We need an item-picking station for warehouses: a robot arm at a powered roller conveyor that takes single items from a stock tote and sets them down in an order tote. We sell through system integrators, who put it in their own guarded cell, so it has to bolt in, start up and be serviced without us. Plan on 200 a year. Goods are boxes, bags and blister packs up to 2 kg, packed side by side and often leaning, so the hand must be able to tilt to them. The arm is rated at 7 kg, tool included, and 911 mm from its turning axis to the wrist. I want 500 picks an hour over two shifts, with the hand coming back to the same spot within 0.5 mm.

What it has to fit: order totes are 600 x 400 and up to 300 high, they run lengthways, and the line's rollers are 150 mm above the floor. The 300 x 200 stock tote stands within the arm's reach. Integrators bring their own tools, so the hand needs an ISO 9409-1-31.5-4-M5 flange. There is air at 6 bar, and our controls partner's cabinet gives 200 V for drives and 24 V for the rest; keep the mean draw to 0.5 kW. Footprint at most 1200 wide by 1500 deep, not counting the arm's sweep, and 180 kg at most, because many stations go on mezzanines. It's dry but full of cardboard dust. A power cut must not drop the item at once, nor make the arm forget where it is. One fitter should change the tool in five minutes.

We laser-cut, weld, fold and machine in house, and have assembly benches. Outside we can use foundries, forges, moulders, extruders, printing bureaus, rubber cutters, coaters and the usual drive, bearing and pneumatics catalogues.

## Design

**Getting hold of goods that touch each other**

Items packed side by side leave no gap for fingers, so I lift them by their top face with suction. Leaning items rule out a four-axis arm, which keeps its tool plumb. That leaves six axes, with the last three meeting in one point.

A 2 kg item weighs 19.6 N. Two 30 mm bellows cups, 63 mm apart, hold 24 N each, and a 20 mm cup between them holds 11 N. Together that is 59 N, three times the weight. Small items go on the middle cup alone, so it gets its own ejector and the outer pair shares another. The ejector valves are open without current, so a power cut leaves suction on. The cup bar slides 15 mm on a spring, and a switch senses the stroke.

**Where the arm stands**

A pedestal beside the line is the obvious layout. The conveyor is 638 mm over its guides, so a pedestal 400 mm wide would still fit the footprint. But the arm tilts its foot with up to 345 N m, as worked out below, and a pedestal and arm of about 80 kg resist with only 80 x 9.81 x 0.2 = 157 before they pull on their anchors, which is hard on a mezzanine floor. A frame that spans the line on sills 1040 mm long weighs about 156 kg with the conveyor and the arm, and resists sideways with 156 x 9.81 x 0.52 = 796 N m. Hanging the arm overhead puts its foot at about 1.5 m, and posts sway with the cube of their height: (1500/494)³ is 28 times worse. So I put the arm on a low bridge across the conveyor, with its foot at 494 mm and the stock tote on a shelf beside it. The deck's underside is at 482 mm, which leaves 332 mm over the rollers for a 300 mm tote.

J2's peak torque of 330 N m, plus the arm's weight on its 50 mm offset, tilts the foot with about 345 N m. With the arm facing forward, the two beams, 374 mm apart, take it as a couple: 345/0.374 = 922 N each, plus 152 N of weight. Over an 800 mm span that bends one beam with 1074 x 0.8/4 = 215 N m. The rear beam is notched for the arm's plugs and is only 42 mm deep there. A 6 mm plate then sees 215,000/(6 x 42²/6) = 122 MPa with the deck's help ignored, against 235 for S235. That leaves out the sideways push when an upright arm speeds up, the notch's corners and fatigue, which must be worked out before release. Laser-cut plates and folded skins, welded into a closed shape, suit our shop at 200 a year.

**Reach, and what each joint must carry**

The links are 50 mm forward, 440 mm of upper arm, and a forearm of 420 mm set 35 mm high: 50 + 440 + √(420² + 35²) = 911 mm.

For 0.5 mm at that reach, backlash matters. A planetary gearhead with 3 arcminutes gives 0.8 mm from J1 alone. I use strain wave units with crossed roller output bearings on every axis, and servos with brakes and absolute encoders. Four AA cells keep the encoder counts.

- J1 carries no gravity load. Stretched out with 7 kg, I estimate 11 kg m² about it. The peak of 137 N m gives 12.5 rad/s², so an 87° swing takes 2√(1.52/12.5) = 0.7 s. The roller bearing may take 690 N m of tilt against the 345.
- J2 sees 7 x 9.81 x 0.94 = 65 N m from the payload alone, arm level. With the links and the vacuum unit I estimate 146 N m against 153 rated; the tool is part of the 7 kg. Its motor brake holds 3.2 x 80 = 256 N m.
- J3 comes to about 56 N m against 61 rated.
- J5 with the tool held level and an item 200 mm high on the cups sees 2 x 9.81 x 0.566 = 11.1 N m from the item and about 3 from the tool, against 17. J4 sees no more when the tool points sideways.
- J6 sees 0.6 N m from 2 kg on one outer cup, against 9.

J2 leaves little to spare, so the links must be light. The forearm holds about 2 kg of aluminium. In iron it would be 5.3 kg, and the extra 3.3 x 9.81 x 0.65 = 21 N m would take J2 past its rating.

**Drives inside the links**

J2's flat 750 W motor and its size 32 reducer lie on the axis, 120 mm long together, within the 156 mm between the turret's ears. The same arrangement at J3 would put the motor's end 214 mm out from the arm's middle, where the cheek is now 112. So J3's motor lies 168 mm down the upper arm and drives by belt. J1, J4 and J5 are belted too, which frees the hollow middles of J1 and J4 for the harness. J6 is direct.

The upper arm must open from the side to take these drives, so it is two castings, located by a round and a diamond pin. At J2, J3 and J5 a ball bearing stands opposite the reducer. It is pressed into its seat and slides on its journal, so it cannot fight the reducer's own bearing along the axis.

Links and covers are sand cast in A356. Dies would be idle most of the year at 200 sets, and a hollow link from billet is mostly chips. Casting asks for 1 to 1.5° of draft, walls of 4 to 5 mm, and 2 mm of stock on machined faces. Hubs, pulleys and most tool pieces are 6061, turned or milled; trunnions and tool flange are C45. O-rings, lip seals and 1 mm NBR gaskets squeezed to 0.8 are meant to keep the dust out.

**Lines that have to move**

The harness crosses J1 to J5 on their axes and is tied at only five places. Its leads are loose cores in slack braid, which bend past each other.

The air hose is too thick for that route. It is held at the regulator, at one clamp on the upper arm, and at the vacuum block. A bow takes up J1 and J2, and a loop behind the elbow J3 and J4. The ejectors sit on the forearm, so only suction lines and one sensor lead hang round the wrist. The wide hose is a concertina that stretches to 500 mm, and the wrist asks 467 of it at most.

**The conveyor**

Thirty-four rollers at 37.5 mm pitch carry a 600 mm tote on about 16 of them. Two 24 V motor rollers each drive eight neighbours either way through round belts. Idlers drop in between the rails and are screwed from outside.

**Putting it together and getting back in**

Stand, conveyor and bridge come first. The base is built on the bench, then set on two 8 mm pins and four M10 screws, so a replacement arm returns to its place. Turret, upper arm with elbow, forearm and wrist follow. The harness is drawn in and the belts tensioned before the cast covers close. The deck is cut out under the base, so its bottom plate and the battery board come off from below. The cells are reached from the side. The tool is built and leak-tested on a bench, and one cross screw holds it to its adapter.

**Check against the brief**

- 7 kg with tool: not shown. With its centre at the flange I estimate 146 of 153 N m on J2 and 56 of 61 on J3, and 70 mm out 151 and 61, too close for guessed weights. The links must be weighed, and J2's motor or J3's reducer enlarged if they come out over. Further out, with the arm level, J3 passes its rating. If someone hangs 7 kg at the flange besides our tool, J2 needs about 160 and J3 about 65 of 61. Both are under peak, but not for continuous work.
- Reach 911 mm: met.
- 2 kg goods: met for lifting plumb, at 59 N of rated grip against 19.6; fast swings and porous bags are to be tested. Held level, a 200 mm high item pries with 19.6 x 0.1 = 2.0 N m, and cups in a level row resist with 59 x 0.015 = 0.9. So the controller must limit the tilt, to an angle I have yet to work out.
- Leaning goods: six axes tilt the hand; how far it can tilt inside a tote is to be tested.
- 500 picks an hour, or 7.2 s each: to be tested. My planned cycle is 6.0 s. For two shifts, the life of reducers, belts and harness still has to be calculated from that cycle.
- 0.5 mm: to be tested.
- Order totes: met for passage, 332 mm high and 553 mm wide at the photo-eyes; met for placing with the tool plumb, in two stops, as said below. A 400 mm tote can wander up to 80 mm off the middle, so the cameras must find it.
- Rollers at 150 mm: met.
- Stock tote: met, on a 220 x 380 shelf. The middle of its floor needs the forearm about 55° below square, of 70 allowed. Picking along its near wall, close to the turret, is to be tested.
- Flange, 6 bar, 200 V and 24 V: met, with four M5 on 31.5 mm and parts rated for each supply.
- 0.5 kW mean: to be tested.
- Footprint: met, 1040 x 1291 mm of 1200 x 1500.
- Mass: met, about 156 kg of 180.
- Dust: to be tested.
- Power cut: met for position. The valves stay open, but how long an item hangs on if the air fails too is to be tested.
- Five-minute tool change: to be tested. Three suction lines come off besides the screw, and the stroke sensor, whose lead has no plug, must be unscrewed from the tool. That lead needs a plug.
- Bolting in, start-up and service without us: to be tried by an integrator's own fitter.

Some weak spots stay open. With the tool plumb, the middle cup reaches about 906 mm out, and an order tote stopped at the first photo-eye spans 457 to 1057, so about 150 mm at its far end is out of that cup's reach. The eyes are 300 mm apart, so two 600 mm totes cannot both stop at their eyes. At the tote's floor the wrist is 205 mm under the shoulder, so the cup reaches 50 + √(861² - 205²) = 886 mm, and to a far corner 200 + 80 = 280 mm off the middle only √(886² - 280²) = 841 mm along the line. To fill the far end, the second photo-eye stands 300 mm past the first, where 1057 - 841 = 216 mm is the least that serves, and the controller stops the tote again there with both motor rollers driving it, which adds some seconds to each tote. What the first stop leaves then lies from 841 - 300 = 541 to 1057 - 300 = 757 mm out. At the floor J5's limit lets a plumb tool no nearer than about 400 mm. With the eyes a tote's length apart, the rest would begin at 841 - 600 = 241 mm, and a strip of about 160 mm would stay out of reach. With hoses on, the controller must keep J4 and J6 within ±100° and limit J3 and J5. Changing J2's motor means lifting the upper arm out of the turret. Whether integrators can work with these limits is still a question for the buyer.

design.py (build123d, millimetres) builds the pieces and their assembly, and ends with product, the parts list, where each made piece names the folder of its shop programs. Its other words: bodies: what moves as one, the first standing still; joins: how the copies of a body hold; joints: a tree, each at 0 in the pose drawn; stops: copies that meet at the end of a range; couples: gears, screws, belts and cables; springs: their two ends; cables: drawn only; order: each copy with the way it comes from, and how far; show: about six seconds of the product at work; stands: false if it is held, hung or bolted down; mounted: what a wall, door or bench holds; yearly: how many are made in a year; spec: the ratings, loads, sizes and flows of such a product; drives: what moves each axis; tools: tool points with their payload. Part 1 of 5:

FILE: design.py
"""Item-picking station: a six-axis arm of 7 kg and 911 mm with a suction tool, on a bridge over a roller conveyor."""

import math
from collections import defaultdict, namedtuple
from contextlib import contextmanager
from functools import cache

from build123d import *


# ------------------------------------------------------------------ axes
# Links are drawn from the side: X forward or along the link, Y up, Z toward the cable side. The drives lie toward -Z.
MOUNT = 494  # the arm's seat above the floor
J2_OUT, J2_UP, UPPER, J4_UP, FORE, FLANGE = 50, 330, 440, 35, 420, 80
LEAN, DIP = 4, 38

# ------------------------------------------------------------------ shop sizes
STOCK = 2  # on cast faces that are machined
DRAFT = 1.2
LEAD_IN = 0.5
EDGE_BREAK = 0.2  # on the cut edges of long pieces
PLAY = 0.03  # of a pilot in its bore
SEAT_GRIP, JOURNAL_PLAY = 0.02, 0.02  # a support bearing is pressed into its seat, N7, and slides on its journal, g6
SEAM, GASKET = 0.8, 1.0  # a gasket as squeezed and as cut
CORD, O_GROOVE = 1.5, (1.9, 1.15)  # O-rings, squeezed by 23 %
Thread = namedtuple("Thread", "d pitch clear head key", defaults=(0, 0, 0))
M2_5, M3, M4, M5 = Thread(2.5, 0.45, 2.9, 4.5, 2), Thread(3, 0.5, 3.4, 5.5, 2.5), Thread(4, 0.7, 4.5, 7, 3), Thread(5, 0.8, 5.5, 8.5, 4)
M6, M8, M10 = Thread(6, 1, 6.6, 10, 5), Thread(8, 1.25, 9, 13, 6), Thread(10, 1.5, 11, 16, 8)
M5_FINE, M12_FINE, M16_FINE = Thread(5, 0.5), Thread(12, 1), Thread(16, 1.5)
G1_8, G1_4, G1_2 = Thread(9.73, 0.907), Thread(13.16, 1.337), Thread(20.96, 1.814)  # ISO 228
SINK = {M3: 6, M4: 8, M5: 10}  # counterbores
DOWEL, DOWEL_SLIP, DOWEL_L = 5, 0.05, {3: 8, 5: 12}  # a pin is tight in one piece and slips in the other
PIN_SLOT = 0.6  # a reducer's output takes its dowel in a radial slot, so that the register alone centres the link
LOCATOR_FIT, LOCATOR_L = 0.02, 16  # a locating pin's shank is so much over its H7 hole, and its head so much under
LOCATOR_SHANK = {5: 5, 8: 6}  # by the head's diameter; the large head stands on its shoulder

# ------------------------------------------------------------------ drives
Ring = namedtuple("Ring", "pcd count thread start", defaults=(0,))
Pin = namedtuple("Pin", "radius bearing d")
# Strain wave units. Depths count from the output face. nose: the housing's front, depth and diameter; flange: diameter, from, to; rear: the housing's end;
# stub: the input's diameter and length beyond that; race: depth of the crossed roller bearing; pin: the dowel that clocks the link on the output.
# Their maker builds catalogue gear sets into housings to the arm's drawing, in which the flange is the circular spline's; J5 has the flat set
# J1's bearing is an 80 x 120 x 16 ring of 42 kN static, which may carry 690 N m of tilt; J2's peak puts 345 N m on it.
# rated: no more than the motor's lasting torque at 80 % efficiency, nor than the gear set's permitted mean; peak: no more than its repeated peak.
Reducer = namedtuple("Reducer", "series size ratio output race nose body flange rear bore stub fixing carrying back turning pin rated peak grams")
REDUCERS = {
    "J1": Reducer("high-torque", 25, 80, 96, 17, (3, 120), 90, (140, 16, 24), 46, 29, (42, 6), Ring(130, 12, M4), Ring(60, 12, M5), Ring(82, 6, M4), Ring(35.5, 6, M3), Pin(41, 0, 5), 63, 137, (1650, 780, 230)),
    "J2": Reducer("high-torque", 32, 80, 84, 12, (2, 102), 102, (120, 4, 12), 50, 0, None, Ring(112, 12, M4), Ring(66, 12, M5), Ring(94, 6, M4, 30), None, Pin(33, 15, 5), 153, 330, (1400, 480, 340)),
    "J3": Reducer("high-torque", 20, 80, 58, 18, (11, 68), 68, (88, 15, 21), 38, 19, (30, 4), Ring(79, 12, M3, 15), Ring(34, 10, M5), None, Ring(24.5, 4, M3), Pin(24, 0, 5), 61, 96, (440, 290, 120)),
    "J4": Reducer("high-torque", 17, 50, 56, 11, (5, 66), 66, (84, 9, 15), 38, 19, (30, 4), Ring(75, 12, M3, 15), Ring(42, 8, M4), Ring(58, 6, M4), Ring(24.5, 4, M3), Pin(21, 22.5, 5), 17, 34, (520, 190, 110)),
    "J5": Reducer("flat", 17, 50, 44, 8, (2.5, 58), 58, (72, 15, 18.5), 18.5, 19, (30, 2.5), Ring(65, 8, M3, 22.5), Ring(32, 8, M3, 22.5), None, Ring(24.5, 4, M3), Pin(16, 0, 3), 17, 23, (210, 90, 60)),
    "J6": Reducer("high-torque", 14, 50, 53, 8, (4, 53.1), 50, (70, 4, 14), 30, 0, None, Ring(61, 8, M3, 22.5), Ring(47, 6, M3, 30), Ring(44, 4, M2_5, 45), None, Pin(23.5, 0, 3), 9, 23, (280, 130, 40)),
}
# Degrees a second, without load. The motors then turn at 4930, 4130, 5470, 6110, 6060 and 8330 rpm,
# and the gear sets at 4930, 4130, 5470, 4580, 4540 and 8330 of the 5600, 4800, 6500, 7300, 7300 and 8500 that grease allows them.
SPEEDS = {"J1": 370, "J2": 310, "J3": 410, "J4": 550, "J5": 545, "J6": 1000}
# Servo motors. top: the highest rpm; parts: lengths of stator, brake and encoder; shell, cap: diameters of brake and encoder; shaft: diameter and length.
Motor = namedtuple("Motor", "watts torque hold top side flange parts shell cap pilot fixing shaft key grams")
MOTORS = {
    "400 W": Motor(400, 1.27, 1.5, 5000, 80, 8, (56, 26, 14), 79, 44, 70, Ring(90, 4, M5, 45), (14, 24), 5, (920, 340, 370, 70)),
    "750 W flat": Motor(750, 2.39, 3.2, 4500, 102, 44, (44, 16, 10), 84, 44, 60, Ring(94, 6, M4, 30), (16, 24), 5, (1150, 480, 330, 70)),
    "400 W slim": Motor(400, 1.27, 1.5, 6000, 60, 6, (78, 28, 18), 59, 44, 50, Ring(70, 4, M4, 45), (14, 24), 5, (760, 280, 280, 70)),
    "100 W": Motor(100, 0.32, 0.4, 6500, 40, 5, (46, 22, 14), 39, 34, 30, Ring(46, 4, M3, 45), (8, 18), 0, (280, 80, 120, 40)),
    "150 W": Motor(150, 0.24, 0.3, 9000, 38, 4, (40, 18, 12), 37, 32, 30, Ring(44, 4, M2_5, 45), (6, 11), 2, (190, 50, 80, 30)),
}
MOTOR_OF = {"J1": "400 W", "J2": "750 W flat", "J3": "400 W slim", "J4": "100 W", "J5": "100 W", "J6": "150 W"}
PILOT_H, KEY_FROM = 2.5, 4  # a motor's spigot, and where its key begins
# HTD 3M belts. rise: from the motor's face to the belt's middle; hub: the motor pulley's diameter and length there.
BELT_PITCH, BELT_LAND, GROOVE_W, GROOVE_DEPTH = 3, 0.38, 2, 1.28
Belt = namedtuple("Belt", "driven driver teeth width rise hub plate")
BELTS = {"J1": Belt(60, 60, 108, 9, 17, (28, 7.5), 6), "J3": Belt(40, 40, 152, 9, 18, (28, 7.5), 4),
         "J4": Belt(40, 30, 67, 6, 14, (18, 6), 5), "J5": Belt(40, 30, 115, 6, 14, (18, 6), 3)}
PULLEY_W, PULLEY_LAP, PULLEY_WEB = {9: 10, 6: 8}, 2, 2.5
TENSION = 1.5  # travel of a motor plate each way
PIVOT, WRIST_PIVOT, PIVOT_SEAL = (50, 65, 7), (40, 52, 7), 5  # bearings 6810 and 6808; width of the lip seal
WEAR_SLEEVE = (49.95, 50.55, 6.5)  # the hard track of a lip seal: bore, outside, length
BUFFER = (12.7, 16)  # a rubber sleeve on the head of an M8 stop screw

# ------------------------------------------------------------------ base, Z up
BASE_R, BASE_TOP, BASE_WALL = 85, 178, 5
FOOT, FOOT_H, FOOT_HOLES, FOOT_PINS, FOOT_PIN_D = 190, 16, 154, [(54, 84), (-54, -84)], 8
BOX_REAR, BOX_HALF, BOX_TOP = 142, 64.5, 158
J1_SEAT, J1_SEAT_T, BASE_RECESS, LEDGE = 158, 11, 8, 24
FEED_RIB = (105, 70, 16, 96)  # inside the wall, it feeds the seat from the battery pad: bearing, inner radius, width, foot.
J1_STOP_R, STOP_BOSS = 96, 18  # the turret's lug meets the stop screw behind the axis at 172 degrees
BOTTOM_SCREWS = [(74, 0), (20, 71), (20, -71), (-70, 53.5), (-70, -53.5), (-120, 50), (-120, -50)]
PANEL_Z, PANEL, PANEL_WINDOW, PANEL_T = 92, (104, 116), (78, 88), 4  # connector plate
PANEL_SCREWS = [(u, v) for u in (-46, 46) for v in (-51, 0, 51)]
SOCKET_Y, SOCKET_CUT, SOCKET_HOLES = 20, (22, 52), 66  # rectangular plugs
CELLS_AT, CELLS_BOX, CELLS_SCREWS = (-17, 87, 66), (70, 76, 18), [(u, v) for u in (-29, 29) for v in (-32.5, 32.5)]
LID_T = 2
BOARD, BOARD_HOLES, BOARD_T, BOARD_X, BOARD_PLUG_Y = (44, 60), (35, 51), 1.6, 22, 20  # battery board

# ------------------------------------------------------------------ turret
# Rows of a link: place along it, its two edges, half its width, the radii at those edges, and the crown's angle.
TURRET = [(173, -82, 82, 82, 80, 80, 5), (186, -82, 82, 84, 80, 79, 5), (200, -81, 82, 96, 78, 66, 5), (220, -76, 84, 108, 76, 50, 5),
          (250, -62, 94, 116, 66, 34, 5), (290, -42, 112, 118, 42, 27, 5), (318, -26, 121, 118, 28, 26, 5), (J2_UP, -23, 123, 118, 26, 26, 5)]
TURRET_FOOT, TURRET_FLOOR, TURRET_WALL = 180, 195, 4.5
FLOOR_TOP = [(78, 189), (52, 194)]  # radius and height: 12 thick over the register, 9 at the wall
LUG_ROOT, LUG_TIP, LUG_TOP = (76, 12), (J1_STOP_R, 5), 185  # reach and half width of the J1 stop lug
SIDE_BOSS_AT, SIDE_BOSS_D = (40, 197), 12
STOP_SEAT, STOP_SEAT_HOLES = (44, 16, 1.5), 26  # two seats on the saddle's slopes take stops that narrow J2's range
EAR_IN, EAR_SPLIT, EAR_SEAT, SADDLE_R = 78, 96, 103, 12
SADDLE = [(-120, 214), (-34, 246), (46, 246), (110, 156), (200, 156), (200, 430), (-120, 430)]
EAR_SILL = [(-35, 250), (-37, 206.5, 27), (42, 206.5, 35), (72, 237), (60, 250)]
EAR_SCREWS_HIGH, EAR_SCREWS_LOW = [(25, 384), (99, 364)], [(-22, 250), (66, 244)]
LID_SEAT, LID_D, LID_OPENING, LID_RING = 240, 92, 74, Ring(83, 4, M3, 45)
HUB_SEAT, HUB_D, HUB_FLANGE, HUB_PILOT, HUB_WEB = 90, 88, 118, 44, 8
HUB_RING, HUB_COVER_RING, HUB_PIN = Ring(104, 12, M5), Ring(104, 4, M4, 45), Ring(104, 1, None, 15)
TRUNNION_SEAT, TRUNNION_D, TRUNNION_FLANGE, TRUNNION_BORE, TRUNNION_RING = 86, 56, (76, 4), 42, Ring(66, 4, M4, 15)
GUARDS = {"J1": (70, 44, 27, 75), "J4": (51, 30, 17, 59)}  # cable guards: flange, pilot, tube, length
GUARD_T = 2

# ------------------------------------------------------------------ upper arm, Y to the rear
ARM = [(0, -70, 70, 76, 3, 3, 4), (15, -68, 69, 76, 4, 4, 4), (60, -54, 66, 76, 14, 14, 10), (110, -46, 66, 75, 26, 26, 14), (185, -42, 70, 75, 28, 28, 14),
       (205, -41, 70, 80, 28, 28, 14), (238, -41, 70, 106, 28, 28, 11), (262, -42, 69, 112, 26, 26, 9), (350, -47, 61, 112, 25, 25, 6), (UPPER, -53, 53, 112, 24, 24, 5)]
ARM_WALL, ARM_SPLIT, ARM_SEAT, BARREL_END = 4.5, 48, 58, 76
CHEEK_IN, CHEEK_SPLIT, CHEEK_SEAT = 64, 84, 92
FORK = [(316, -90), (316, 45), (265, 79), (265, 90), (520, 90), (520, -90)]
SCOOP_R, SCOOP_AT, SCOOP_SLOPE = 130, (316, -31), 7
ARM_SCREWS = [(-59, 0), (0, 59), (0, -59), (96, -32), (96, 51), (176, -27), (176, 55), (288, -25), (288, 48)]
ARM_DOWELS = [(250, 56), (55, -43)]  # the round pin and the diamond pin
CHEEK_SCREWS = [(482.5, 0), (UPPER, 42.5), (UPPER, -42.5), (268, -28), (268, 53.5)]
J2_FACE, J3_FACE, J3_TURN = 75, 52, 4  # output faces from the arm's middle
J3_SLOTS = [(u, v) for u in (-40, 40) for v in (-20, 20)]
J3_STOP_R, CHEEK_STOPS, CHEEK_STOP = 58, (-158, 158), (14, 9)  # bearings from the arm's axis, diameter and height of the bosses that J3's stop screw meets
TIES_AT, TIE = (117, 194), (5, 1.4)

# ------------------------------------------------------------------ elbow
ELBOW = [(-51, -41, 74, 51, 15, 15, 5), (-30, -49, 82, 52, 15, 15, 5), (-10, -54, 85, 52, 15, 15, 5), (15, -54, 85, 52, 15, 15, 5), (38, -51, 85, 52, 15, 15, 5),
         (56, -42, 85, 52, 15, 15, 5), (72, -25, 85, 52, 15, 15, 5), (84, -16, 85, 52, 14, 14, 5), (93, -15, 85, 52, 14, 14, 5)]
ELBOW_CAP = [(-70, -24, 26, 38, 12, 12, 5), (-68, -29, 36, 43, 14, 14, 5), (-63, -34, 48, 47, 15, 15, 5), (-55, -39, 63, 50, 15, 15, 5), (-43, -44, 78, 52, 15, 15, 5)]
ELBOW_REAR, ELBOW_FRONT, ELBOW_WALL, ELBOW_CAP_SEAT = -45, 87, 4.5, -51
BOSS_R, BOSS_END, SPIGOT_END, SPIGOT_BORE, J3_HEADS = 43, 62, 79, 43, 44
J3_BOSS, J3_WEB_BORE, CLAMP_RING = (76, 45), 25, (42.5, 24, 3)  # the boss inside and its height
SPIGOT_RELIEF = [(36, 44), (35, 52), (31, 56)]  # radius and height: the boss under the spigot is cored to an even wall
KNOB_BEARING, KNOB_SEAT, KNOB_DEEP, GREASE_PLUG_X = 18.5, 53, 13, 70
ELBOW_SCREWS = [(y, z) for y in (-31, 63) for z in (-38, 38)]
J4_FACE = 91

# ------------------------------------------------------------------ forearm, X from the elbow, on the J4 axis
FOREARM = [(83, -50, 50, 52, 14, 14, 5), (178, -50, 50, 53, 14, 14, 5), (205, -49, 49, 59, 16, 16, 5), (235, -48, 48, 61, 16, 16, 5), (330, -46, 46, 61, 14, 14, 5), (FORE, -43, 43, 61, 12, 12, 5)]
ROOT, ROOT_WALL, ROOT_HEADS, EXTENSION, FORE_WALL = 89, 10, 100, 174, 4
FORK_GAP, WRIST_GAP, FORE_SPLIT, FORE_SEAT = 38, 36, 43, 49  # half the fork's width as cast, and at its two pads
WRIST_FORK = [(335, -60), (335, -44), (352, -29), (352, 29), (335, 44), (335, 60), (480, 60), (480, -60)]
EXTENSION_SCREWS = [(x, y) for x in (101, 163) for y in (-38, 38)]
NOSE_SCREW, FORE_RIB = 35, (8, 8)  # the covers' middle screws go into slim ribs on the wall, which freeze with it: reach and width.
FORE_SCREWS = [(x, s * y) for x, y in ((186, 38), (256, 36), (378, 34)) for s in (-1, 1)] + [(FORE + NOSE_SCREW, 0)]
PAD, PAD_TOP, PAD_SCREWS, TOOL_SOCKET_AT = (116, 268, 22), 52, [(x, z) for x in (130, 194) for z in (-13, 13)], (250, 10)
PAD_PLUGS = [(226 + 11 * k, z) for k in range(4) for z in (-6, -15)]  # spare air ports
ACCESS = 53  # for the driver to J4's screws
J5_FACE, J5_SLOTS = 28, [(u, v) for u in (-11, 11) for v in (-27.5, 27.5)]
WRIST_TRUNNION_D, WRIST_TRUNNION_FLANGE, WRIST_TRUNNION_BORE, WRIST_TRUNNION_RING = 44, (58, 3), 32, Ring(51, 4, M3, 45)

# ------------------------------------------------------------------ wrist, X toward the flange
WRIST_R, WRIST_SIDES, J5_HEADS, NOSE_R, NOSE_END, J6_FACE = 41, (-30, 34), 23, 35, 56, 70
WRIST_PLUGS, SPOT_FACE = [(0, 40, -8), (49, 34.5, 0)], 10  # seats of two seal bolts
ISO_D, ISO_BORE, ISO_RING, FLANGE_FOOT = 40, 20, Ring(31.5, 4, M5, 45), 4  # ISO 9409-1-31.5-4-M5

# ------------------------------------------------------------------ tool, Z from the flange down, X forward
TOOL_PLATE, NECK_D, NECK_END = (60, 10), 22, 78
HEAD_Z, HEAD_HALF, HEAD_DEEP, HOSE_X, HEAD_CHAMBER, HEAD_CROSS = (64, 108), 41, 20, 72, 82, 87
NECK_SCREW_Z, STEM_PIN_Z, BAR_SCREW_Z, CLOSE_FIT = 71, 100, 343, 0.2  # cross screws in close holes clock the tool's pieces
CUP_Y, CUP, SMALL_CUP = 31.5, (30, 31), (20, 21)  # lip diameter and height of the rubber
STEM_D, STEM_WALL, STEM_Z = 32, 3, (92, 232)
SLEEVE_D, SLEEVE_Z, SLEEVE_STEP, STEM_SCREW_Z = 28, (217, 320), 245, 225
PISTON_D, TAIL_D, PLUNGER_BORE, PLUNGER_Z, PEG_D = 16, 10, 6, (228, 280, 336, 360), 14
STROKE, GUIDE_Z, SENSOR_Z = 15, 306, 272
SPRING_WIRE, SPRING_D, SPRING_COILS, SPRING_FREE = 1.2, 14, 8, 46
BAR_H, BAR_DEEP = 14, 11

# ------------------------------------------------------------------ vacuum unit, X along its outlet
UNIT_AT, UNIT_TILT, UNIT_L, UNIT_TOP, BLOCK_HALF = (225, 112), 11, 102, 46, 26
BLOCK_SIDE = [(0, -32), (0, UNIT_TOP), (-UNIT_L, UNIT_TOP), (-UNIT_L, -8), (-70, -23), (-25, -23, 12)]
CHAMBER, AIR_Y, SUCTION_AT, AIR_AT = (36, 66), 27, (-45, 5), (-60, 27)
PORT_RINGS, OUTLET_PILOT = {1: {AIR_AT: 8, SUCTION_AT: 12}, -1: {AIR_AT: 8}}, 3  # O-rings under each ejector
EJECTOR_W, EJECTOR_LOW, EJECTOR_SCREWS, EJECTOR_STAGES = 55, -7, [(-22, 34), (-84, 8)], (13, 24, 35)
EJECTOR_PORTS = {1: (0, 20, -41), -1: (0, 37, -41)}  # on the left ejector, for the outer cup of each side
HOSE_D, AIR_HOSE_D, CUFF_WALL, CUFF_LAP, CLAMP_BAND = 36, 20, 2.5, 14, (9, 0.7)
OUTLET, OUTLET_RING, TUBE, TUBE_SEAT = (68, 8, 50, 24), Ring(58, 4, M4, 45), (38, 2, 104), 4
STRUT_T, STRUT_SCREW, STRUT_HALF = 3, (2, 50), 24
CASE_X, CASE, CASE_WALL, CASE_HOLES = -UNIT_L / 2, (92, 50, 24), 2, (82, 40)
VALVE_BOARD, VALVE_BOARD_HOLES, VALVE_BOARD_UP = (56, 44), (48, 36), 4

# ------------------------------------------------------------------ air hose's bracket on the drive cheek, X from the J3 axis the way the hose runs
HOSE_BEARING, HOSE_STANDOFF = 60, (7.2, 25)  # from the arm's axis toward the rear
HOSE_PLATE, HOSE_PLATE_R, HOSE_PLATE_T = [(28, 48), (-60, 25)], 9, 3  # its two free corners
TAB_ROOT, TAB_FOLD, TAB_Y, TAB_L, TAB_W, TAB_ANGLE, TAB_R, TAB_SEAT = 38, 48, -20, 42, 54, 40, 4, 25
PIPE_CLAMP, PIPE_CLAMP_PITCH, PIPE_CLAMP_SINK, PIPE_CLAMP_GRIP = (30, 50, 36), 33, (11, 8), 0.6  # DIN 3015-1, group 3
HOSE_BANDS = (184, 428, 470)  # along the hose's bow

# ------------------------------------------------------------------ bridge and conveyor
BRIDGE_Y, PORTAL_T, BRIDGE_TOP, SKIN_T, SKIN_IN = (-170, 210), 6, 572, 3, 4
SUPPORT_TOP, SOLE_T, SOLE_X, SOLE_OVER = 357, 10, (355, 500), 10
LEG_FOOT = SUPPORT_TOP + SOLE_T
LEG_OUT = [(273, BRIDGE_TOP), (447, 489), (447, LEG_FOOT)]
LEG_IN = [(255, MOUNT), (364, 437), (364, LEG_FOOT)]
PORTAL_HOLES, PORTAL_HOLES_Z = [(132, 32), (211, 8), (240, 8)], 533
PLUG_NOTCH = (55, 536, 10)  # in the rear beam, for the arm's two plugs: half width, floor, radius.
DECK_HALF, DECK_T = 240, 12
SOLE_BOLTS = [(475, y) for y in (-150, -50, 50, 150)]
SUPPORT_X, SUPPORT_T, SUPPORT_DROP, GUSSET = (350, 520), 5, 144, 45
POST, POST_WALL, POST_X, POST_Y = 60, 4, 400, (-137, 177)
SILL, SILL_WALL, SILL_HALF, FRONT_SILL_HALF = (60, 40), 4, 520, 370
RIVET_NUT, RIVET_HEAD = (11, 16, 19, 8), 1.5  # M8: hole, head, length, thread
SHELF_X, SHELF_T = (-360, -140), 5
TOTE, TOTE_AT = (208, 300, 105), (-250, -15)
REGULATOR_AT, REGULATOR = (140, 100), (42, 168)  # behind the battery lid
ROLLER_D, ROLLER_L, ROLLER_PITCH, ROLLERS, ROLLER_Z, AXLE_D = 30, 540, 37.5, 34, 135, 10
ROUND_BELT, GROOVE_R, GROOVES_X, MOTOR_ROLLERS = 4, 12.5, (248, 260), (8, 25)  # two zones: a motor roller drives eight rollers each way
RAIL_X, RAIL_T, RAIL_TOP, RAIL_FLANGE, RAIL_L, RAIL_Y = 277, 3, 158, 38, 1290, -417
CARD, CARD_EAR_T, CARD_AT = (90, 44, 18), 3, (0, 82)  # the motor rollers' drive card
EYES_Y, EYE_Z, EYE_L = (-40, 260), 173.5, 48  # the second stop brings the tote's far end within reach
GUIDE_H, GUIDE_T, GUIDE_BOLTS = 44, 2, (-560, -190, 190, 560)

# ------------------------------------------------------------------ frames
WAYS = {"+X": (1, 0, 0), "-X": (-1, 0, 0), "+Y": (0, 1, 0), "-Y": (0, -1, 0), "+Z": (0, 0, 1), "-Z": (0, 0, -1)}
SLOPES = {"front": (SADDLE[2], SADDLE[3], 36), "rear": (SADDLE[1], SADDLE[0], 28)}  # of the saddle: its top, its foot, and how far down the stop seat lies
WAYS |= {name: tuple((Vector(top) - Vector(foot)).cross(Vector(0, 0, foot[0] - top[0])).normalized()) for name, (top, foot, _) in SLOPES.items()}
SIDE = {1: "+Z", -1: "-Z"}
UP, DOWN = (Align.CENTER, Align.CENTER, Align.MIN), (Align.CENTER, Align.CENTER, Align.MAX)


def facing(way, at=(0, 0, 0)):
    """The frame at a point whose Z points that way."""
    return Plane(at, x_dir=(0, 0, 1) if way in SLOPES else (0, 1, 0) if way[1] == "X" else (1, 0, 0), z_dir=WAYS[way]).location


def spots(frame, points):
    return [tuple((frame * Pos(*p)).position) for p in points]


def level(points, z):
    return [(x, y, z) for x, y in points]


def circle(ring, frame=Location(), only=None):
    """The places of a ring of screws."""
    turns = [math.radians(ring.start + 360 * k / ring.count) for k in only or range(ring.count)]
    return spots(frame, [(ring.pcd / 2 * math.cos(t), ring.pcd / 2 * math.sin(t), 0) for t in turns])


def polar(radius, bearing):
    return radius * math.cos(math.radians(bearing)), radius * math.sin(math.radians(bearing))


def output_pin(joint, face=Location()):
    return spots(face, [polar(*REDUCERS[joint].pin[:2])])


def corners(size):
    return [(u * size[0] / 2, v * size[1] / 2) for u in (-1, 1) for v in (-1, 1)]


WORLD = Location()
AT_BASE = Pos(0, 0, MOUNT) * Rot(0, 0, -90)
AT_TURRET = AT_BASE * Rot(90, 0, 0)
AT_ARM = AT_TURRET * Pos(J2_OUT, J2_UP) * Rot(0, 0, 90 + LEAN)
AT_ELBOW = AT_ARM * Pos(UPPER, 0) * Rot(0, 0, -90 - LEAN - DIP)
AT_FOREARM = AT_ELBOW * Pos(0, J4_UP)
AT_WRIST = AT_FOREARM * Pos(FORE, 0) * Rot(0, 0, DIP - 90)
AT_TOOL = AT_WRIST * facing("+X", (FLANGE, 0, 0))
UNIT_ON_FOREARM = Pos(*UNIT_AT) * Rot(0, 0, -UNIT_TILT)
AT_UNIT = AT_FOREARM * UNIT_ON_FOREARM
# Each reducer's output face, in the link that holds its housing
OUTPUT = {"J1": facing("+Z", (0, 0, J1_SEAT + REDUCERS["J1"].flange[2])), "J2": facing("-Z", (0, 0, -J2_FACE)), "J3": facing("+Z", (UPPER, 0, -J3_FACE)),
          "J4": facing("+X", (J4_FACE, J4_UP, 0)), "J5": facing("+Z", (FORE, 0, -J5_FACE)), "J6": facing("+X", (J6_FACE, 0, 0))}
# From the output face to the belt: X toward the motor, Z the way its shaft points
BELT_TURN = {"J1": Rot(0, 0, 180), "J3": Rot(0, 0, 180 - J3_TURN) * Rot(180, 0, 0), "J4": Rot(0, 0, 180), "J5": Rot(0, 0, 180) * Rot(180, 0, 0)}


def deep(joint, depth):
    return OUTPUT[joint] * Pos(0, 0, -depth)


def pitch_r(teeth):
    return teeth * BELT_PITCH / (2 * math.pi)


def centres(joint):
    """Distance between a belt's pulleys."""
    b = BELTS[joint]
    straight = BELT_PITCH * (b.teeth - (b.driven + b.driver) / 2)
    return (straight + math.sqrt(straight ** 2 - 8 * (pitch_r(b.driven) - pitch_r(b.driver)) ** 2)) / 4


def belt_frame(joint):
    r = REDUCERS[joint]
    return deep(joint, r.rear + r.stub[1] + PULLEY_W[BELTS[joint].width] / 2 - PULLEY_LAP) * BELT_TURN[joint]


def motor_frame(joint):
    """A motor's mounting face, in its link."""
    if joint in BELTS:
        return belt_frame(joint) * Pos(centres(joint), 0, -BELTS[joint].rise)
    return deep(joint, REDUCERS[joint].rear)


# ------------------------------------------------------------------ features
CUTS = []  # what was machined on the pieces, in the order drawn: the programs are written from it


def spun(profile):
    """A solid about Z from (radius, z) points."""
    points = [(r, 0, z) for k, (r, z) in enumerate(profile) if (r, z) != profile[k - 1]]
    return Solid.revolve(Face(Wire.make_polygon(points)), 360, Axis.Z)


def rod(d, z0, z1, at=(0, 0)):
    return Solid.make_cylinder(d / 2, abs(z1 - z0), Plane((*at, min(z0, z1))))


def block(x0, x1, y0, y1, z0, z1):
    return Solid.make_box(abs(x1 - x0), abs(y1 - y0), abs(z1 - z0), Plane((min(x0, x1), min(y0, y1), min(z0, z1))))


def slab(z0, z1):
    return block(-600, 600, -600, 600, z0, z1)


def drafted(x0, x1, y0, y1, z0, z1):
    """A block that is widest at Z = 0, the parting."""
    def rim(z):
        d = abs(z) * math.tan(math.radians(DRAFT))
        return Wire.make_polygon([(x0 + d, y0 + d, z), (x1 - d, y0 + d, z), (x1 - d, y1 - d, z), (x0 + d, y1 - d, z)])
    return Solid.make_loft([rim(z) for z in sorted({z0, 0, z1})], ruled=True)


def outline(points, radius=0.0):
    """A flat face through corners, which are rounded; a third number is a corner's own radius."""
    face = Face(Wire.make_polygon([(*p[:2], 0) for p in points]))
    face = face if face.normal_at().Z > 0 else -face
    for x, y, r in [(*p, radius)[:3] for p in points]:
        face = face.fillet_2d(r, [face.vertices().sort_by_distance((x, y, 0))[0]]) if r else face
    return face


def oblong(x0, x1, y0, y1, radius=0.0):
    return outline([(x0, y0), (x1, y0), (x1, y1), (x0, y1)], radius)


def disc(d):
    return Face(Wire.make_circle(d / 2))


def slot(travel, width):
    """Along Y."""
    y, r = travel / 2, width / 2
    return Face(Wire([Edge.make_line((r, -y), (r, y)), Edge.make_three_point_arc((r, y), (0, y + r), (-r, y)),
                      Edge.make_line((-r, y), (-r, -y)), Edge.make_three_point_arc((-r, -y), (0, -y - r), (r, -y))]))


def prism(face, z0, z1):
    return Solid.extrude(Pos(0, 0, z0) * face, (0, 0, z1 - z0))


def sink(way, points, cutter):
    with Locations(*[facing(way, p) for p in points]):
        add(cutter, mode=Mode.SUBTRACT)


def faced(way, at):
    """All that stands beyond a point is milled off."""
    sink(way, [at], slab(0, 60))
    CUTS.append(dict(kind="face", way=way, points=[at]))


def pocket(way, at, shape, depth):
    """A flat floor at a point, with upright walls."""
    sink(way, [at], prism(shape, 0, depth))
    CUTS.append(dict(kind="pocket", way=way, points=[at], shape=shape, depth=depth))


def side_faced(frame, half, low, high):
    """An upright pad, milled from above by a disc cutter; the frame stands on it."""
    add(frame * block(-half, half, low, high, 0, 6), mode=Mode.SUBTRACT)
    CUTS.append(dict(kind="side", way="+Z", points=[frame.position], frame=frame, half=half, low=low, high=high))


def bored(way, points, d, depth, fit=False, cored=0.0, lead=0.0):
    """A flat-bottomed bore from its mouth; fit: H7."""
    sink(way, points, spun([(0, 0), (d / 2 + lead, 0), (d / 2, -lead), (d / 2, -depth), (0, -depth)]))
    CUTS.append(dict(kind="bore", way=way, points=points, d=d, depth=depth, fit=fit, cored=cored, lead=lead))


def line_bored(at, d, depth, cored):
    """An H7 bore that is roughed from its mouth, which faces +Z, and finished from -Z in one set-up with the bore opposite."""
    bored("+Z", [at], d, depth, fit=True, cored=cored, lead=LEAD_IN)
    CUTS[-1]["lined"] = True
    CUTS.append(dict(kind="line", way="-Z", points=[(*at[:2], at[2] - depth)], d=d, depth=depth + 0.5))


def spigot(way, at, d, depth, clear):
    """A round stub from its tip, and a flat shoulder of diameter clear."""
    sink(way, [at], spun([(d / 2 - LEAD_IN, 0), (clear / 2, 0), (clear / 2, -depth), (d / 2, -depth), (d / 2, -LEAD_IN)]))
    CUTS.append(dict(kind="spigot", way=way, points=[at], d=d, depth=depth, clear=clear))


def back_faced(way, at, d, through):
    """A seat that looks away from the spindle, reached through a bore."""
    sink(way, [at], rod(d, -STOCK - 1, 0))
    CUTS.append(dict(kind="back", way=way, points=[at], d=d, through=through))


def drilled(way, points, d, depth, through=True):
    sink(way, points, rod(d, -depth, 0))
    CUTS.append(dict(kind="drill", way=way, points=points, d=d, depth=depth, through=through))


def reamed(way, points, d, depth, through=False):
    sink(way, points, spun([(0, 0), (d / 2 + 0.3, 0), (d / 2, -0.3), (d / 2, -depth), *([] if through else [(d / 2 - 0.1, -depth), (d / 2 - 0.1, -depth - 1)]), (0, -depth - (not through))]))
    CUTS.append(dict(kind="ream", way=way, points=points, d=d, depth=depth, through=through))


def core_d(thread):
    return round((thread.d - thread.pitch) * 20) / 20


def tapped(way, points, thread, depth, through=False, drill=None):
    """Drawn at the major diameter; a blind one is drilled three pitches deeper, or as far as drill says."""
    drill = depth if through else drill or depth + 3 * thread.pitch
    below = [] if through else [(core_d(thread) / 2, -depth), (core_d(thread) / 2, -drill)]
    sink(way, points, spun([(0, 0), (thread.d / 2, 0), (thread.d / 2, -depth), *below, (0, -drill)]))
    CUTS.append(dict(kind="tap", way=way, points=points, thread=thread, depth=depth, drill=drill, through=through))


def counterbored(way, seats, thread, above, below):
    """For cap screws whose heads bear at these points."""
    bored(way, [tuple(Vector(p) + Vector(WAYS[way]) * above) for p in seats], SINK[thread], above)
    drilled(way, seats, thread.clear, below)


def eased(profile, size, sharp):
    """A closed, anticlockwise profile with its outside corners chamfered."""
    out = []
    for k, here in enumerate(profile):
        a, p, b = Vector(profile[k - 1]), Vector(here), Vector(profile[(k + 1) % len(profile)])
        c = min(size, (a - p).length / 3, (b - p).length / 3)
        if (p - a).cross(b - p).Z > 0 and here[0] > 0 and here != sharp:
            out += [(round(q.X, 3), round(q.Y, 3)) for q in (p + (a - p).normalized() * c, p + (b - p).normalized() * c)]
        else:
            out.append(here)
    return out


def turned(outside, inside=(), edge=LEAD_IN, sharp=None):
    """Steps (diameter, from, to) along Z, outside and in the bore, with every edge chamfered but the sharp one."""
    out = [(d / 2, z) for d, *ends in outside for z in ends]
    bore = [(d / 2, z) for d, *ends in inside for z in ends] or [(0, out[0][1]), (0, out[-1][1])]
    profile = eased(out + bore[::-1], edge, sharp)
    with BuildSketch(Plane.XZ, mode=Mode.PRIVATE) as half:
        Polygon(*profile, align=None)
    revolve(half.sketch, Axis.Z)
    CUTS.append(dict(kind="turn", profile=profile))


def folded(path, thickness, radius, y0, y1):
    """Sheet along corner points (x, z) of its underside; it lies to their left."""
    points = [Vector(x, 0, z) for x, z in path]
    heads = [(b - a).normalized() for a, b in zip(points, points[1:])]
    lefts = [Vector(-h.Z, 0, h.X) for h in heads]
    turns = [math.degrees(math.atan2(b.dot(n), b.dot(a))) for a, b, n in zip(heads, heads[1:], lefts)]
    backs = [0, *[(radius + thickness * (t > 0)) * math.tan(math.radians(abs(t) / 2)) for t in turns], 0]
    legs = [(points[k] + h * backs[k], points[k + 1] - h * backs[k + 1]) for k, h in enumerate(heads)]
    sides = []
    for lift in (0, thickness):
        lines = [(a + n * lift, b + n * lift) for (a, b), n in zip(legs, lefts)]
        sides.append((lines[0][0], lines[-1][1], [Edge.make_line(*line) for line in lines] + [Edge.make_tangent_arc(p[1], h, q[0]) for p, q, h in zip(lines, lines[1:], heads)]))
    (a, b, under), (c, d, over) = sides
    extrude(Pos(0, y0, 0) * Face(Wire([*under, *over, Edge.make_line(a, c), Edge.make_line(b, d)])), y1 - y0, dir=(0, 1, 0))
    CUTS.append(dict(kind="fold", legs=legs, turns=turns, thickness=thickness, radius=radius))


def deburred(piece, covered=16):
    """The square cut edges of a piece that is too long for the tumbler are brushed; holes under that diameter lie beneath a bolt, and stay as cut."""
    normals = defaultdict(list)
    for face in piece.faces():
        for edge in face.edges():
            normals[edge].append(face.normal_at(edge @ 0.5))
    CUTS.append(dict(kind="deburr", blank=piece))
    chamfer([e for e, n in normals.items() if abs(n[0].dot(n[-1])) < 0.1 and not (e.is_closed and e.radius < covered / 2)], EDGE_BREAK)


# ------------------------------------------------------------------ sculpted links
def section(x, y0, y1, half, r0, r1, crown):
    """Flat sides, rounded edges, and two crowned faces that lean in from the parting."""
    top, lean = math.radians(crown), math.radians(DRAFT)
    edges, flats = [], []
    for y, r, out in ((y0, r0, -1), (y1, r1, 1)):
        z = half - r + r * math.sin(top)
        shoulder = y - out * z * math.tan((top + lean) / 2)
        flats.append(shoulder - out * r * math.cos(top))
        for s in (-1, 1):
            edges.append(Edge.make_tangent_arc((x, y, 0), (0, -out * math.sin(lean), s * math.cos(lean)), (x, shoulder, s * z)))
            edges.append(Edge.make_tangent_arc((x, shoulder, s * z), (0, -out * math.sin(top), s * math.cos(top)), (x, flats[-1], s * half)))
    low, high = (Edge.make_line((x, flats[0], s * half), (x, flats[1], s * half)) for s in (-1, 1))
    return Wire([edges[0], edges[1], low, edges[5], edges[4], edges[6], edges[7], high, edges[3], edges[2]])


def row_at(rows, x, wall=0.0):
    """A row between the given ones, on curves that never overshoot them; with wall, that of the room inside."""
    gaps = [b[0] - a[0] for a, b in zip(rows, rows[1:])]
    rates = [[(v - u) / g for u, v in zip(a, b)] for a, b, g in zip(rows, rows[1:], gaps)]
    slopes = [rates[0], *([2 * p * q / (p + q) if p * q > 0 else 0 for p, q in zip(a, b)] for a, b in zip(rates, rates[1:])), rates[-1]]
    k = max(j for j in range(len(gaps)) if rows[j][0] <= x or j == 0)
    g, t = gaps[k], (x - rows[k][0]) / gaps[k]
    ends = list(zip(rows[k], rows[k + 1], slopes[k], slopes[k + 1]))
    _, y0, y1, half, r0, r1, crown = [(1 + 2 * t) * (1 - t) ** 2 * a + t * (1 - t) ** 2 * g * p + t * t * (3 - 2 * t) * b + t * t * (t - 1) * g * q for a, b, p, q in ends]
    w0, w1, w = [wall * math.hypot(1, 6 * t * (1 - t) * (b - a) / g + (1 - t) * (1 - 3 * t) * p + t * (3 * t - 2) * q) for a, b, p, q in ends[1:4]]
    return x, y0 + w0, y1 - w1, half - w, max(r0 - max(w, w0), 2), max(r1 - max(w, w1), 2), crown


def limb(rows, wall=0.0, barrels=(), count=24, span=None):
    """A link's skin along X, or with wall the room in it. barrels: 0 and -1 close the first and last row round about Z."""
    x0, x1 = span or (rows[0][0], rows[-1][0])
    laid = [row_at(rows, x0 + (x1 - x0) * k / count, wall) for k in range(count + 1)]
    for end in barrels:
        x, y0, y1, half, r0, _, crown = laid[end]
        middle = (rows[end][1] + rows[end][2]) / 2
        reach = min(middle - y0, y1 - middle)
        laid[end] = (x, middle - reach, middle + reach, half, r0, r0, crown)
    solid = Solid.make_loft([section(*row) for row in laid])
    for end in barrels:
        x, y0, y1 = laid[end][:3]
        half = Face(section(*laid[end])).split(Plane((0, (y0 + y1) / 2, 0), z_dir=(0, 1, 0)))
        solid = solid.fuse(Solid.revolve(half, 180, Axis((x, (y0 + y1) / 2, 0), (0, 0, -1 if end else 1))), glue=True)
    return solid


def between(side, z0, z1):
    return slab(side * z0, side * z1)


def pillars(points, z0, z1, d=11):
    return [rod(d, z0, z1, p) for p in points]


Casting = namedtuple("Casting", "skin hollows")  # the pattern's shape, and what cores keep free in it


def poured(casting):
    blank = casting.skin
    for hollow in casting.hollows:
        blank = blank.cut(hollow)
    add(blank)
    CUTS.append(dict(kind="cast", casting=casting, blank=blank))


def cover_casting(skin, room, side, split, bosses):
    raw = between(side, split + SEAM - STOCK, 200)
    return Casting(skin & raw, [room.cut(*bosses) & between(side, split - 10, 200)])


def side_cover(casting, side, split, screws, seat, nose=None):
    """The screws round a nose, whose centre is given, sit in notches that open outward."""
    rim = [p for p in screws if nose and p[0] >= nose[0]]
    poured(casting)
    faced(SIDE[-side], (0, 0, side * (split + SEAM)))
    for x, y in rim:
        pocket(SIDE[side], (x, y, side * seat), Rot(0, 0, -math.degrees(math.atan2(x - nose[0], side * y))) * Pos(0, 6) * slot(12, SINK[M4]), 20)
    bored(SIDE[side], level([p for p in screws if p not in rim], side * (seat + 16)), SINK[M4], 16)
    drilled(SIDE[-side], level(screws, side * (split + SEAM)), M4.clear, seat - split - SEAM)


def joint_face(piece, way):
    """A cover's rim, laid in the XY plane of the frame that faces that way."""
    laid = facing(way).inverse() * piece
    rim = max((f for f in laid.faces().filter_by(GeomType.PLANE) if f.normal_at().Z < -0.99), key=lambda f: f.outer_wire().length)
    return Pos(0, 0, -rim.center().Z) * rim


def gasket(face):
    with BuildPart() as sheet:
        extrude(face, GASKET, dir=(0, 0, 1))
    return sheet.part


# ------------------------------------------------------------------ base
def base_plan(radius, rear, half, corner):
    return (disc(2 * radius) + oblong(-rear, 0, -half, half, corner)).face()


def bottom_plan(play=0.0):
    return base_plan(80 - play, 128 - play, 59 - play, 10 - play)


def panel_window():
    return oblong(-PANEL_WINDOW[0] / 2, PANEL_WINDOW[0] / 2, -PANEL_WINDOW[1] / 2, PANEL_WINDOW[1] / 2, 9)


def bottom_opening():
    return base_plan(68, 116, 47, 10)


@cache
def base_casting():
    (x, y, z), (bearing, inner, width, foot) = CELLS_AT, FEED_RIB
    with BuildPart() as skin:
        extrude(Pos(0, 0, -STOCK) * disc(2 * BASE_R), BASE_TOP + 2 * STOCK, taper=1)
        extrude(Pos(0, 0, -STOCK) * oblong(-BOX_REAR - 5, 0, -BOX_HALF, BOX_HALF, 10), BOX_TOP + STOCK, taper=1)
        extrude(Pos(x, 0, -STOCK) * oblong(-39, 39, 40, y + 4, 6), z + 44, taper=1)  # pad for the battery box
        extrude(Pos(0, 0, -STOCK) * oblong(-FOOT / 2, FOOT / 2, -FOOT / 2, FOOT / 2, 8), FOOT_H + STOCK, taper=1.5)
        extrude(Pos(0, 0, -STOCK) * oblong(-BOX_REAR - 8, 0, -BOX_HALF - 3, BOX_HALF + 3, 12), FOOT_H + STOCK, taper=1.5)
        extrude(Pos(8 - J1_STOP_R, 0, BOX_TOP - 2) * Rot(0, 0, 90) * slot(16, STOP_BOSS + 1), BASE_TOP + STOCK + 2 - BOX_TOP, taper=1.5)
        add(spun([(0, J1_SEAT + STOCK), (75, J1_SEAT + STOCK), (76, BASE_TOP + STOCK), (0, BASE_TOP + STOCK)]), mode=Mode.SUBTRACT)
    with BuildPart() as room:
        extrude(Pos(0, 0, FOOT_H) * disc(2 * (BASE_R - BASE_WALL)), BOX_TOP - BASE_WALL - FOOT_H, taper=1)
        extrude(Pos(0, 0, FOOT_H) * oblong(-BOX_REAR + 7, 0, BASE_WALL - BOX_HALF, BOX_HALF - BASE_WALL, 6), BOX_TOP - BASE_WALL - FOOT_H, taper=1)
        add(rod(2 * (BASE_R - BASE_WALL), J1_SEAT - J1_SEAT_T, J1_SEAT), mode=Mode.SUBTRACT)
        add(Rot(0, 0, bearing) * prism(oblong(inner, BASE_R, -width / 2, width / 2, 3), foot, J1_SEAT), mode=Mode.SUBTRACT)
        add([prism(bottom_opening(), -STOCK, FOOT_H), rod(REDUCERS["J1"].body - 3 * STOCK, 100, J1_SEAT + STOCK), AT_PANEL * prism(panel_window(), -14, 8)])
    return Casting(skin.part, [room.part])


AT_PANEL = facing("-X", (-BOX_REAR, 0, PANEL_Z))
AT_CELLS = facing("+Y", CELLS_AT)


@cache
def make_base():
    j1 = REDUCERS["J1"]
    with BuildPart() as base:
        poured(base_casting())
        faced("-Z", (0, 0, 0))
        pocket("-Z", (0, 0, BASE_RECESS), bottom_plan(), BASE_RECESS)
        tapped("-Z", level(BOTTOM_SCREWS, BASE_RECESS), M4, FOOT_H - BASE_RECESS, through=True)
        drilled("-Z", level(corners((FOOT_HOLES, FOOT_HOLES)), 0), M10.clear, FOOT_H)
        reamed("-Z", level(FOOT_PINS, 0), FOOT_PIN_D, LOCATOR_L / 2 + 0.5)
        faced("+Z", (0, 0, BASE_TOP))
        tapped("+Z", [(-J1_STOP_R, 0, BASE_TOP)], M8, 16)
        bored("+Z", [(0, 0, J1_SEAT + STOCK)], j1.flange[0] + 6, STOCK, cored=j1.body - 3 * STOCK)
        bored("+Z", [(0, 0, J1_SEAT)], j1.body, J1_SEAT_T + 1, fit=True, cored=j1.body - 3 * STOCK, lead=LEAD_IN)
        tapped("+Z", circle(j1.fixing, Pos(0, 0, J1_SEAT)), j1.fixing.thread, J1_SEAT_T, through=True)
        side_faced(AT_PANEL, BOX_HALF, PANEL_Z - BOX_TOP - 1, PANEL_Z - LEDGE)
        tapped("-X", spots(AT_PANEL, PANEL_SCREWS), M4, 10, through=True)
        side_faced(AT_CELLS, 40, -44, CELLS_AT[2] - LEDGE)
        tapped("+Y", spots(AT_CELLS, CELLS_SCREWS), M3, 6, drill=11)
        drilled("+Y", [CELLS_AT], 6, 13)
    return base.part


@cache
def make_bottom_plate():
    with BuildPart() as plate:
        extrude(bottom_plan(1), LID_T)
        with Locations(*BOTTOM_SCREWS):
            Hole(M4.clear / 2)
        reamed("+Z", spots(Pos(BOARD_X, 0, LID_T), corners(BOARD_HOLES)), 4.2, LID_T, through=True)  # for clinch stand-offs
    return plate.part


@cache
def make_bottom_gasket():
    return gasket((bottom_plan(1) - bottom_opening() - [Pos(*p) * disc(M4.clear) for p in BOTTOM_SCREWS]).face())


def panel_face():
    return (oblong(-PANEL[0] / 2, PANEL[0] / 2, -PANEL[1] / 2, PANEL[1] / 2, 6) - [Pos(*p) * disc(M4.clear) for p in PANEL_SCREWS]).face()


SOCKET_SCREWS = [(u * SOCKET_Y, v * SOCKET_HOLES / 2) for u in (-1, 1) for v in (-1, 1)]
EARTH_AT = (0, 39)


@cache
def make_connector_plate():
    with BuildPart() as plate:
        extrude(panel_face(), PANEL_T)
        with BuildSketch():
            with Locations((-SOCKET_Y, 0), (SOCKET_Y, 0)):
                RectangleRounded(*SOCKET_CUT, 2)
        extrude(amount=PANEL_T, mode=Mode.SUBTRACT)
        tapped("+Z", level([*SOCKET_SCREWS, EARTH_AT], PANEL_T), M4, PANEL_T, through=True)
    return plate.part


@cache
def make_connector_gasket():
    return gasket((panel_face() - panel_window()).face())


def cell_box_face():
    return (oblong(-CELLS_BOX[0] / 2, CELLS_BOX[0] / 2, -CELLS_BOX[1] / 2, CELLS_BOX[1] / 2, 5) - [Pos(*p) * disc(M3.clear) for p in CELLS_SCREWS]).face()

@cache
def make_battery_gasket():
    return gasket((cell_box_face() - oblong(-22, 22, -26, 26, 6)).face())


def circuit_board(size, holes):
    with BuildPart() as board:
        with BuildSketch():
            Rectangle(*size)
            with Locations(*corners(holes)):
                Circle(1.6, mode=Mode.SUBTRACT)
        extrude(amount=BOARD_T)
    return board.part


@cache
def make_battery_board():
    return circuit_board(BOARD, BOARD_HOLES)


# ------------------------------------------------------------------ turret
UPRIGHT = Plane((0, 0, 0), x_dir=(0, 1, 0), z_dir=(0, 0, -1)).location
J2_AT = (J2_OUT, J2_UP)
HUB_COVER_SCREWS = [p[:2] for p in circle(HUB_COVER_RING, Pos(*J2_AT))]
EAR_SCREWS = {1: EAR_SCREWS_HIGH + EAR_SCREWS_LOW, -1: HUB_COVER_SCREWS + EAR_SCREWS_LOW}


@cache
def turret_skin(wall=0.0):
    return UPRIGHT * limb(TURRET, wall, barrels=(-1,), count=18)


def saddle(wall=0.0):
    """The room between the ears, in which the upper arm swings."""
    side = outline(SADDLE, 15)
    gap = prism(Face(side.outer_wire().offset_2d(wall)) if wall else side, -EAR_IN - wall, EAR_IN + wall)
    return gap.fillet(SADDLE_R + wall, gap.edges().group_by(Axis.Z)[0] + gap.edges().group_by(Axis.Z)[-1])


def upright_rod(d, y0, y1, x=0.0, z=0.0):
    return facing("+Y", (x, 0, z)) * rod(d, y0, y1)


def stop_seat(slope):
    """Its frame, on the saddle's slope."""
    top, foot, down = SLOPES[slope]
    return facing(slope, Vector(top) + (Vector(foot) - Vector(top)).normalized() * down)


@cache
def turret_casting():
    raw, under, (width, length, height) = EAR_SPLIT + STOCK, TURRET_FOOT - STOCK - 2, STOP_SEAT
    plan = outline([(LUG_ROOT[0], -LUG_ROOT[1]), (LUG_TIP[0] + 1, -LUG_TIP[1]), (LUG_TIP[0] + 1, LUG_TIP[1]), LUG_ROOT])
    lug = facing("+Y") * prism(plan, under - 1, LUG_TOP + 1) & drafted(0, LUG_TIP[0], under, LUG_TOP, -20, 20)
    seats = [stop_seat(slope) * prism(oblong(-width / 2, width / 2, -length / 2, length / 2, 4), -10, height) for slope in SLOPES]
    with BuildPart() as skin:
        add([turret_skin() & drafted(-200, 200, under, 450, -raw, raw), lug])
        add([Pos(*SIDE_BOSS_AT) * spun([(0, s * 80), (SIDE_BOSS_D / 2 + 1, s * 80), (SIDE_BOSS_D / 2, s * raw), (0, s * raw)]) for s in SIDE])
    with BuildPart() as room:
        add(turret_skin(TURRET_WALL) & block(-200, 200, FLOOR_TOP[0][1], 450, -raw, raw))
        add(facing("+Y") * spun([(0, TURRET_FOOT), (FLOOR_TOP[0][0], TURRET_FOOT), *FLOOR_TOP, (36, FLOOR_TOP[1][1]), (35, TURRET_FLOOR + STOCK), (0, TURRET_FLOOR + STOCK)]), mode=Mode.SUBTRACT)
        add([prism(outline(EAR_SILL), s * (EAR_SPLIT - 5), s * raw) for s in SIDE])  # blunts the sloping wall at each cover's opening
        add([saddle(TURRET_WALL), *seats], mode=Mode.SUBTRACT)
        add(upright_rod(LID_D + 8, LID_SEAT - 10, 250), mode=Mode.SUBTRACT)
        add([rod(150, -HUB_SEAT - STOCK, -EAR_IN, J2_AT), rod(TRUNNION_FLANGE[0], EAR_IN, TRUNNION_SEAT + STOCK, J2_AT)], mode=Mode.SUBTRACT)
        add(pillars(EAR_SCREWS[1], EAR_IN, raw, 13) + pillars(EAR_SCREWS_LOW, -raw, -EAR_IN, 13), mode=Mode.SUBTRACT)
        add([upright_rod(LID_OPENING, 210, 250), upright_rod(GUARDS["J1"][1] - 3 * STOCK, TURRET_FOOT - 10, 210), rod(HUB_D - 3 * STOCK, -raw, 4 - EAR_IN, J2_AT), rod(TRUNNION_D - 3 * STOCK, EAR_IN - 4, raw, J2_AT)])
    return Casting(skin.part, [saddle().cut(lug, *seats), room.part])


@cache
def make_turret():
    j1, pilot = REDUCERS["J1"], GUARDS["J1"][1]
    register = OUTPUT["J1"].position.Z
    with BuildPart() as turret:
        poured(turret_casting())
        faced("-Y", (0, TURRET_FOOT, 0))
        bored("-Y", [(0, TURRET_FOOT, 0)], j1.output, register - TURRET_FOOT, fit=True, lead=LEAD_IN)
        bored("-Y", [(0, register, 0)], pilot, 17, cored=pilot - 3 * STOCK, lead=LEAD_IN)
        back_faced("-Y", (0, TURRET_FLOOR, 0), 74, pilot)
        drilled("-Y", circle(j1.carrying, facing("-Y", (0, register, 0))), j1.carrying.thread.clear, TURRET_FLOOR - register)
        reamed("-Y", output_pin("J1", facing("+Y", (0, register, 0))), j1.pin.d, DOWEL_L[j1.pin.d] / 2)
        bored("+Y", [(0, LID_SEAT + 7, 0)], LID_D + 2, 7, cored=LID_OPENING)
        tapped("+Y", circle(LID_RING, facing("+Y", (0, LID_SEAT, 0))), M3, 6.5)
        for side in SIDE:
            faced(SIDE[side], (0, 0, side * EAR_SPLIT))
            tapped(SIDE[side], [(*SIDE_BOSS_AT, side * EAR_SPLIT)], M6, 6)
        for slope in SLOPES:
            tapped(slope, spots(stop_seat(slope), [(s * STOP_SEAT_HOLES / 2, 0, STOP_SEAT[2]) for s in SIDE]), M5, 6.5)
        bored("-Z", [(*J2_AT, -HUB_SEAT - STOCK)], HUB_FLANGE + 2, STOCK, cored=HUB_D - 3 * STOCK)
        bored("-Z", [(*J2_AT, -HUB_SEAT)], HUB_D, HUB_SEAT - EAR_IN + 1, fit=True, cored=HUB_D - 3 * STOCK, lead=LEAD_IN)
        tapped("-Z", circle(HUB_RING, Pos(*J2_AT, -HUB_SEAT)), M5, HUB_SEAT - EAR_IN, through=True)
        reamed("-Z", circle(HUB_PIN, facing("-Z", (*J2_AT, -HUB_SEAT))), DOWEL, LOCATOR_L / 2)
        tapped("-Z", level(EAR_SCREWS_LOW, -EAR_SPLIT), M4, 10.5)
        bored("+Z", [(*J2_AT, TRUNNION_SEAT + STOCK)], TRUNNION_FLANGE[0] + 3, STOCK, cored=TRUNNION_D - 3 * STOCK)
        line_bored((*J2_AT, TRUNNION_SEAT), TRUNNION_D, TRUNNION_SEAT - EAR_IN + 1, TRUNNION_D - 3 * STOCK)
        tapped("+Z", circle(TRUNNION_RING, Pos(*J2_AT, TRUNNION_SEAT)), M4, TRUNNION_SEAT - EAR_IN, through=True)
        tapped("+Z", level(EAR_SCREWS[1], EAR_SPLIT), M4, 10.5)
    return turret.part


@cache
def ear_cover_casting(side):
    return cover_casting(turret_skin(), turret_skin(TURRET_WALL), side, EAR_SPLIT, pillars(EAR_SCREWS[side], -130, 130, 13))


@cache
def make_ear_cover(side):
    with BuildPart() as cover:
        side_cover(ear_cover_casting(side), side, EAR_SPLIT, EAR_SCREWS[side], EAR_SEAT)
    return cover.part


@cache
def make_ear_gasket(side):
    return gasket(joint_face(make_ear_cover(side), SIDE[side]))


def lid_face():
    return (disc(LID_D) - [Pos(*p) * disc(M3.clear) for p in circle(LID_RING)]).face()


@cache
def make_turret_lid():
    with BuildPart() as lid:
        extrude(lid_face(), LID_T)
    return lid.part


@cache
def make_lid_gasket():
    return gasket((lid_face() - disc(LID_OPENING)).face())


@cache
def make_cable_guard(joint):
    """Lines a reducer's spinning bore; its flange lies under the heads of the output screws."""
    flange, pilot, tube, length = GUARDS[joint]
    ring = REDUCERS[joint].carrying
    with BuildPart() as guard:
        turned([(tube, -length, -5), (pilot - 0.1, -5, 0), (flange, 0, GUARD_T)], [(tube - 2.4, -length, GUARD_T)], 0.4)
        drilled("+Z", circle(ring, Pos(0, 0, GUARD_T)), ring.thread.clear, GUARD_T)
    return guard.part


@cache
def make_j2_hub():
    """Joins the J2 output to the ear; Z = 0 on the output face, Z outward."""
    j2, seat, top = REDUCERS["J2"], HUB_SEAT - J2_FACE, EAR_SPLIT + SEAM - J2_FACE
    with BuildPart() as hub:
        turned([(HUB_PILOT - PLAY, -2.5, 0), (82, 0, 2), (HUB_D - PLAY, 2, seat), (HUB_FLANGE, seat, top)], [(20, -2.5, HUB_WEB), (78, HUB_WEB, top)])
        drilled("+Z", circle(j2.carrying, Pos(0, 0, HUB_WEB)), j2.carrying.thread.clear, HUB_WEB)
        drilled("+Z", circle(HUB_RING, Pos(0, 0, top)), M5.clear, top - seat)
        tapped("+Z", circle(HUB_COVER_RING, Pos(0, 0, top)), M4, top - seat, through=True)
        reamed("+Z", output_pin("J2", Pos(0, 0, HUB_WEB)), j2.pin.d, HUB_WEB, through=True)
        reamed("+Z", circle(HUB_PIN, Pos(0, 0, top)), DOWEL, top - seat, through=True)
    return hub.part


def trunnion(journal, reach, d, wall, flange, bore, ring):
    turned([(journal - JOURNAL_PLAY, -reach, -wall), (d - PLAY, -wall, 0), (flange[0], 0, flange[1])], [(bore, -reach, flange[1])], 0.8)
    drilled("+Z", circle(ring, Pos(0, 0, flange[1])), ring.thread.clear, flange[1])
    tapped("+Z", circle(Ring(ring.pcd, 2, None, ring.start + 45), Pos(0, 0, flange[1])), ring.thread, flange[1], through=True)  # to jack it out


J2_BEARING_Z = BARREL_END - PIVOT_SEAL - PIVOT[2]


@cache
def make_j2_trunnion():
    with BuildPart() as pin:
        trunnion(PIVOT[0], TRUNNION_SEAT - J2_BEARING_Z + 1, TRUNNION_D, TRUNNION_SEAT - EAR_IN, TRUNNION_FLANGE, TRUNNION_BORE, TRUNNION_RING)
    return pin.part


# ------------------------------------------------------------------ upper arm
J3_AT = (UPPER, 0)
J3_BEARING_Z = CHEEK_IN + PIVOT_SEAL + 2


@cache
def arm_skin(wall=0.0):
    return limb(ARM, wall, barrels=(0, -1), count=32)


@cache
def arm_fork(wall=0.0):
    """Between the cheeks, with the scoop that the folded forearm lies in."""
    side, half = outline(FORK, 4), CHEEK_IN + wall
    gap = prism(Face(side.outer_wire().offset_2d(wall)) if wall else side, -half, half)
    scoop = Pos(*SCOOP_AT) * Rot(0, 0, SCOOP_SLOPE) * facing("+X", (0, -SCOOP_R, 0)) * Rot(0, 0, 180) * rod(2 * (SCOOP_R + wall), -130, 20)
    return gap.fuse(scoop & block(150, 400, -90, 0, -half, half))


def arm_bosses():
    low = ARM_SPLIT - 20
    ribbed = [prism(Pos(x + 15, y) * Rot(0, 0, 90) * slot(30, 15), low, ARM_SEAT + STOCK) for x, y in ARM_SCREWS[-2:]]  # they stand on the fork's wall
    return pillars(ARM_SCREWS[:-2], low, BARREL_END + 4, 13) + ribbed + pillars(ARM_DOWELS, ARM_SPLIT - 16, ARM_SPLIT + 16, 13)
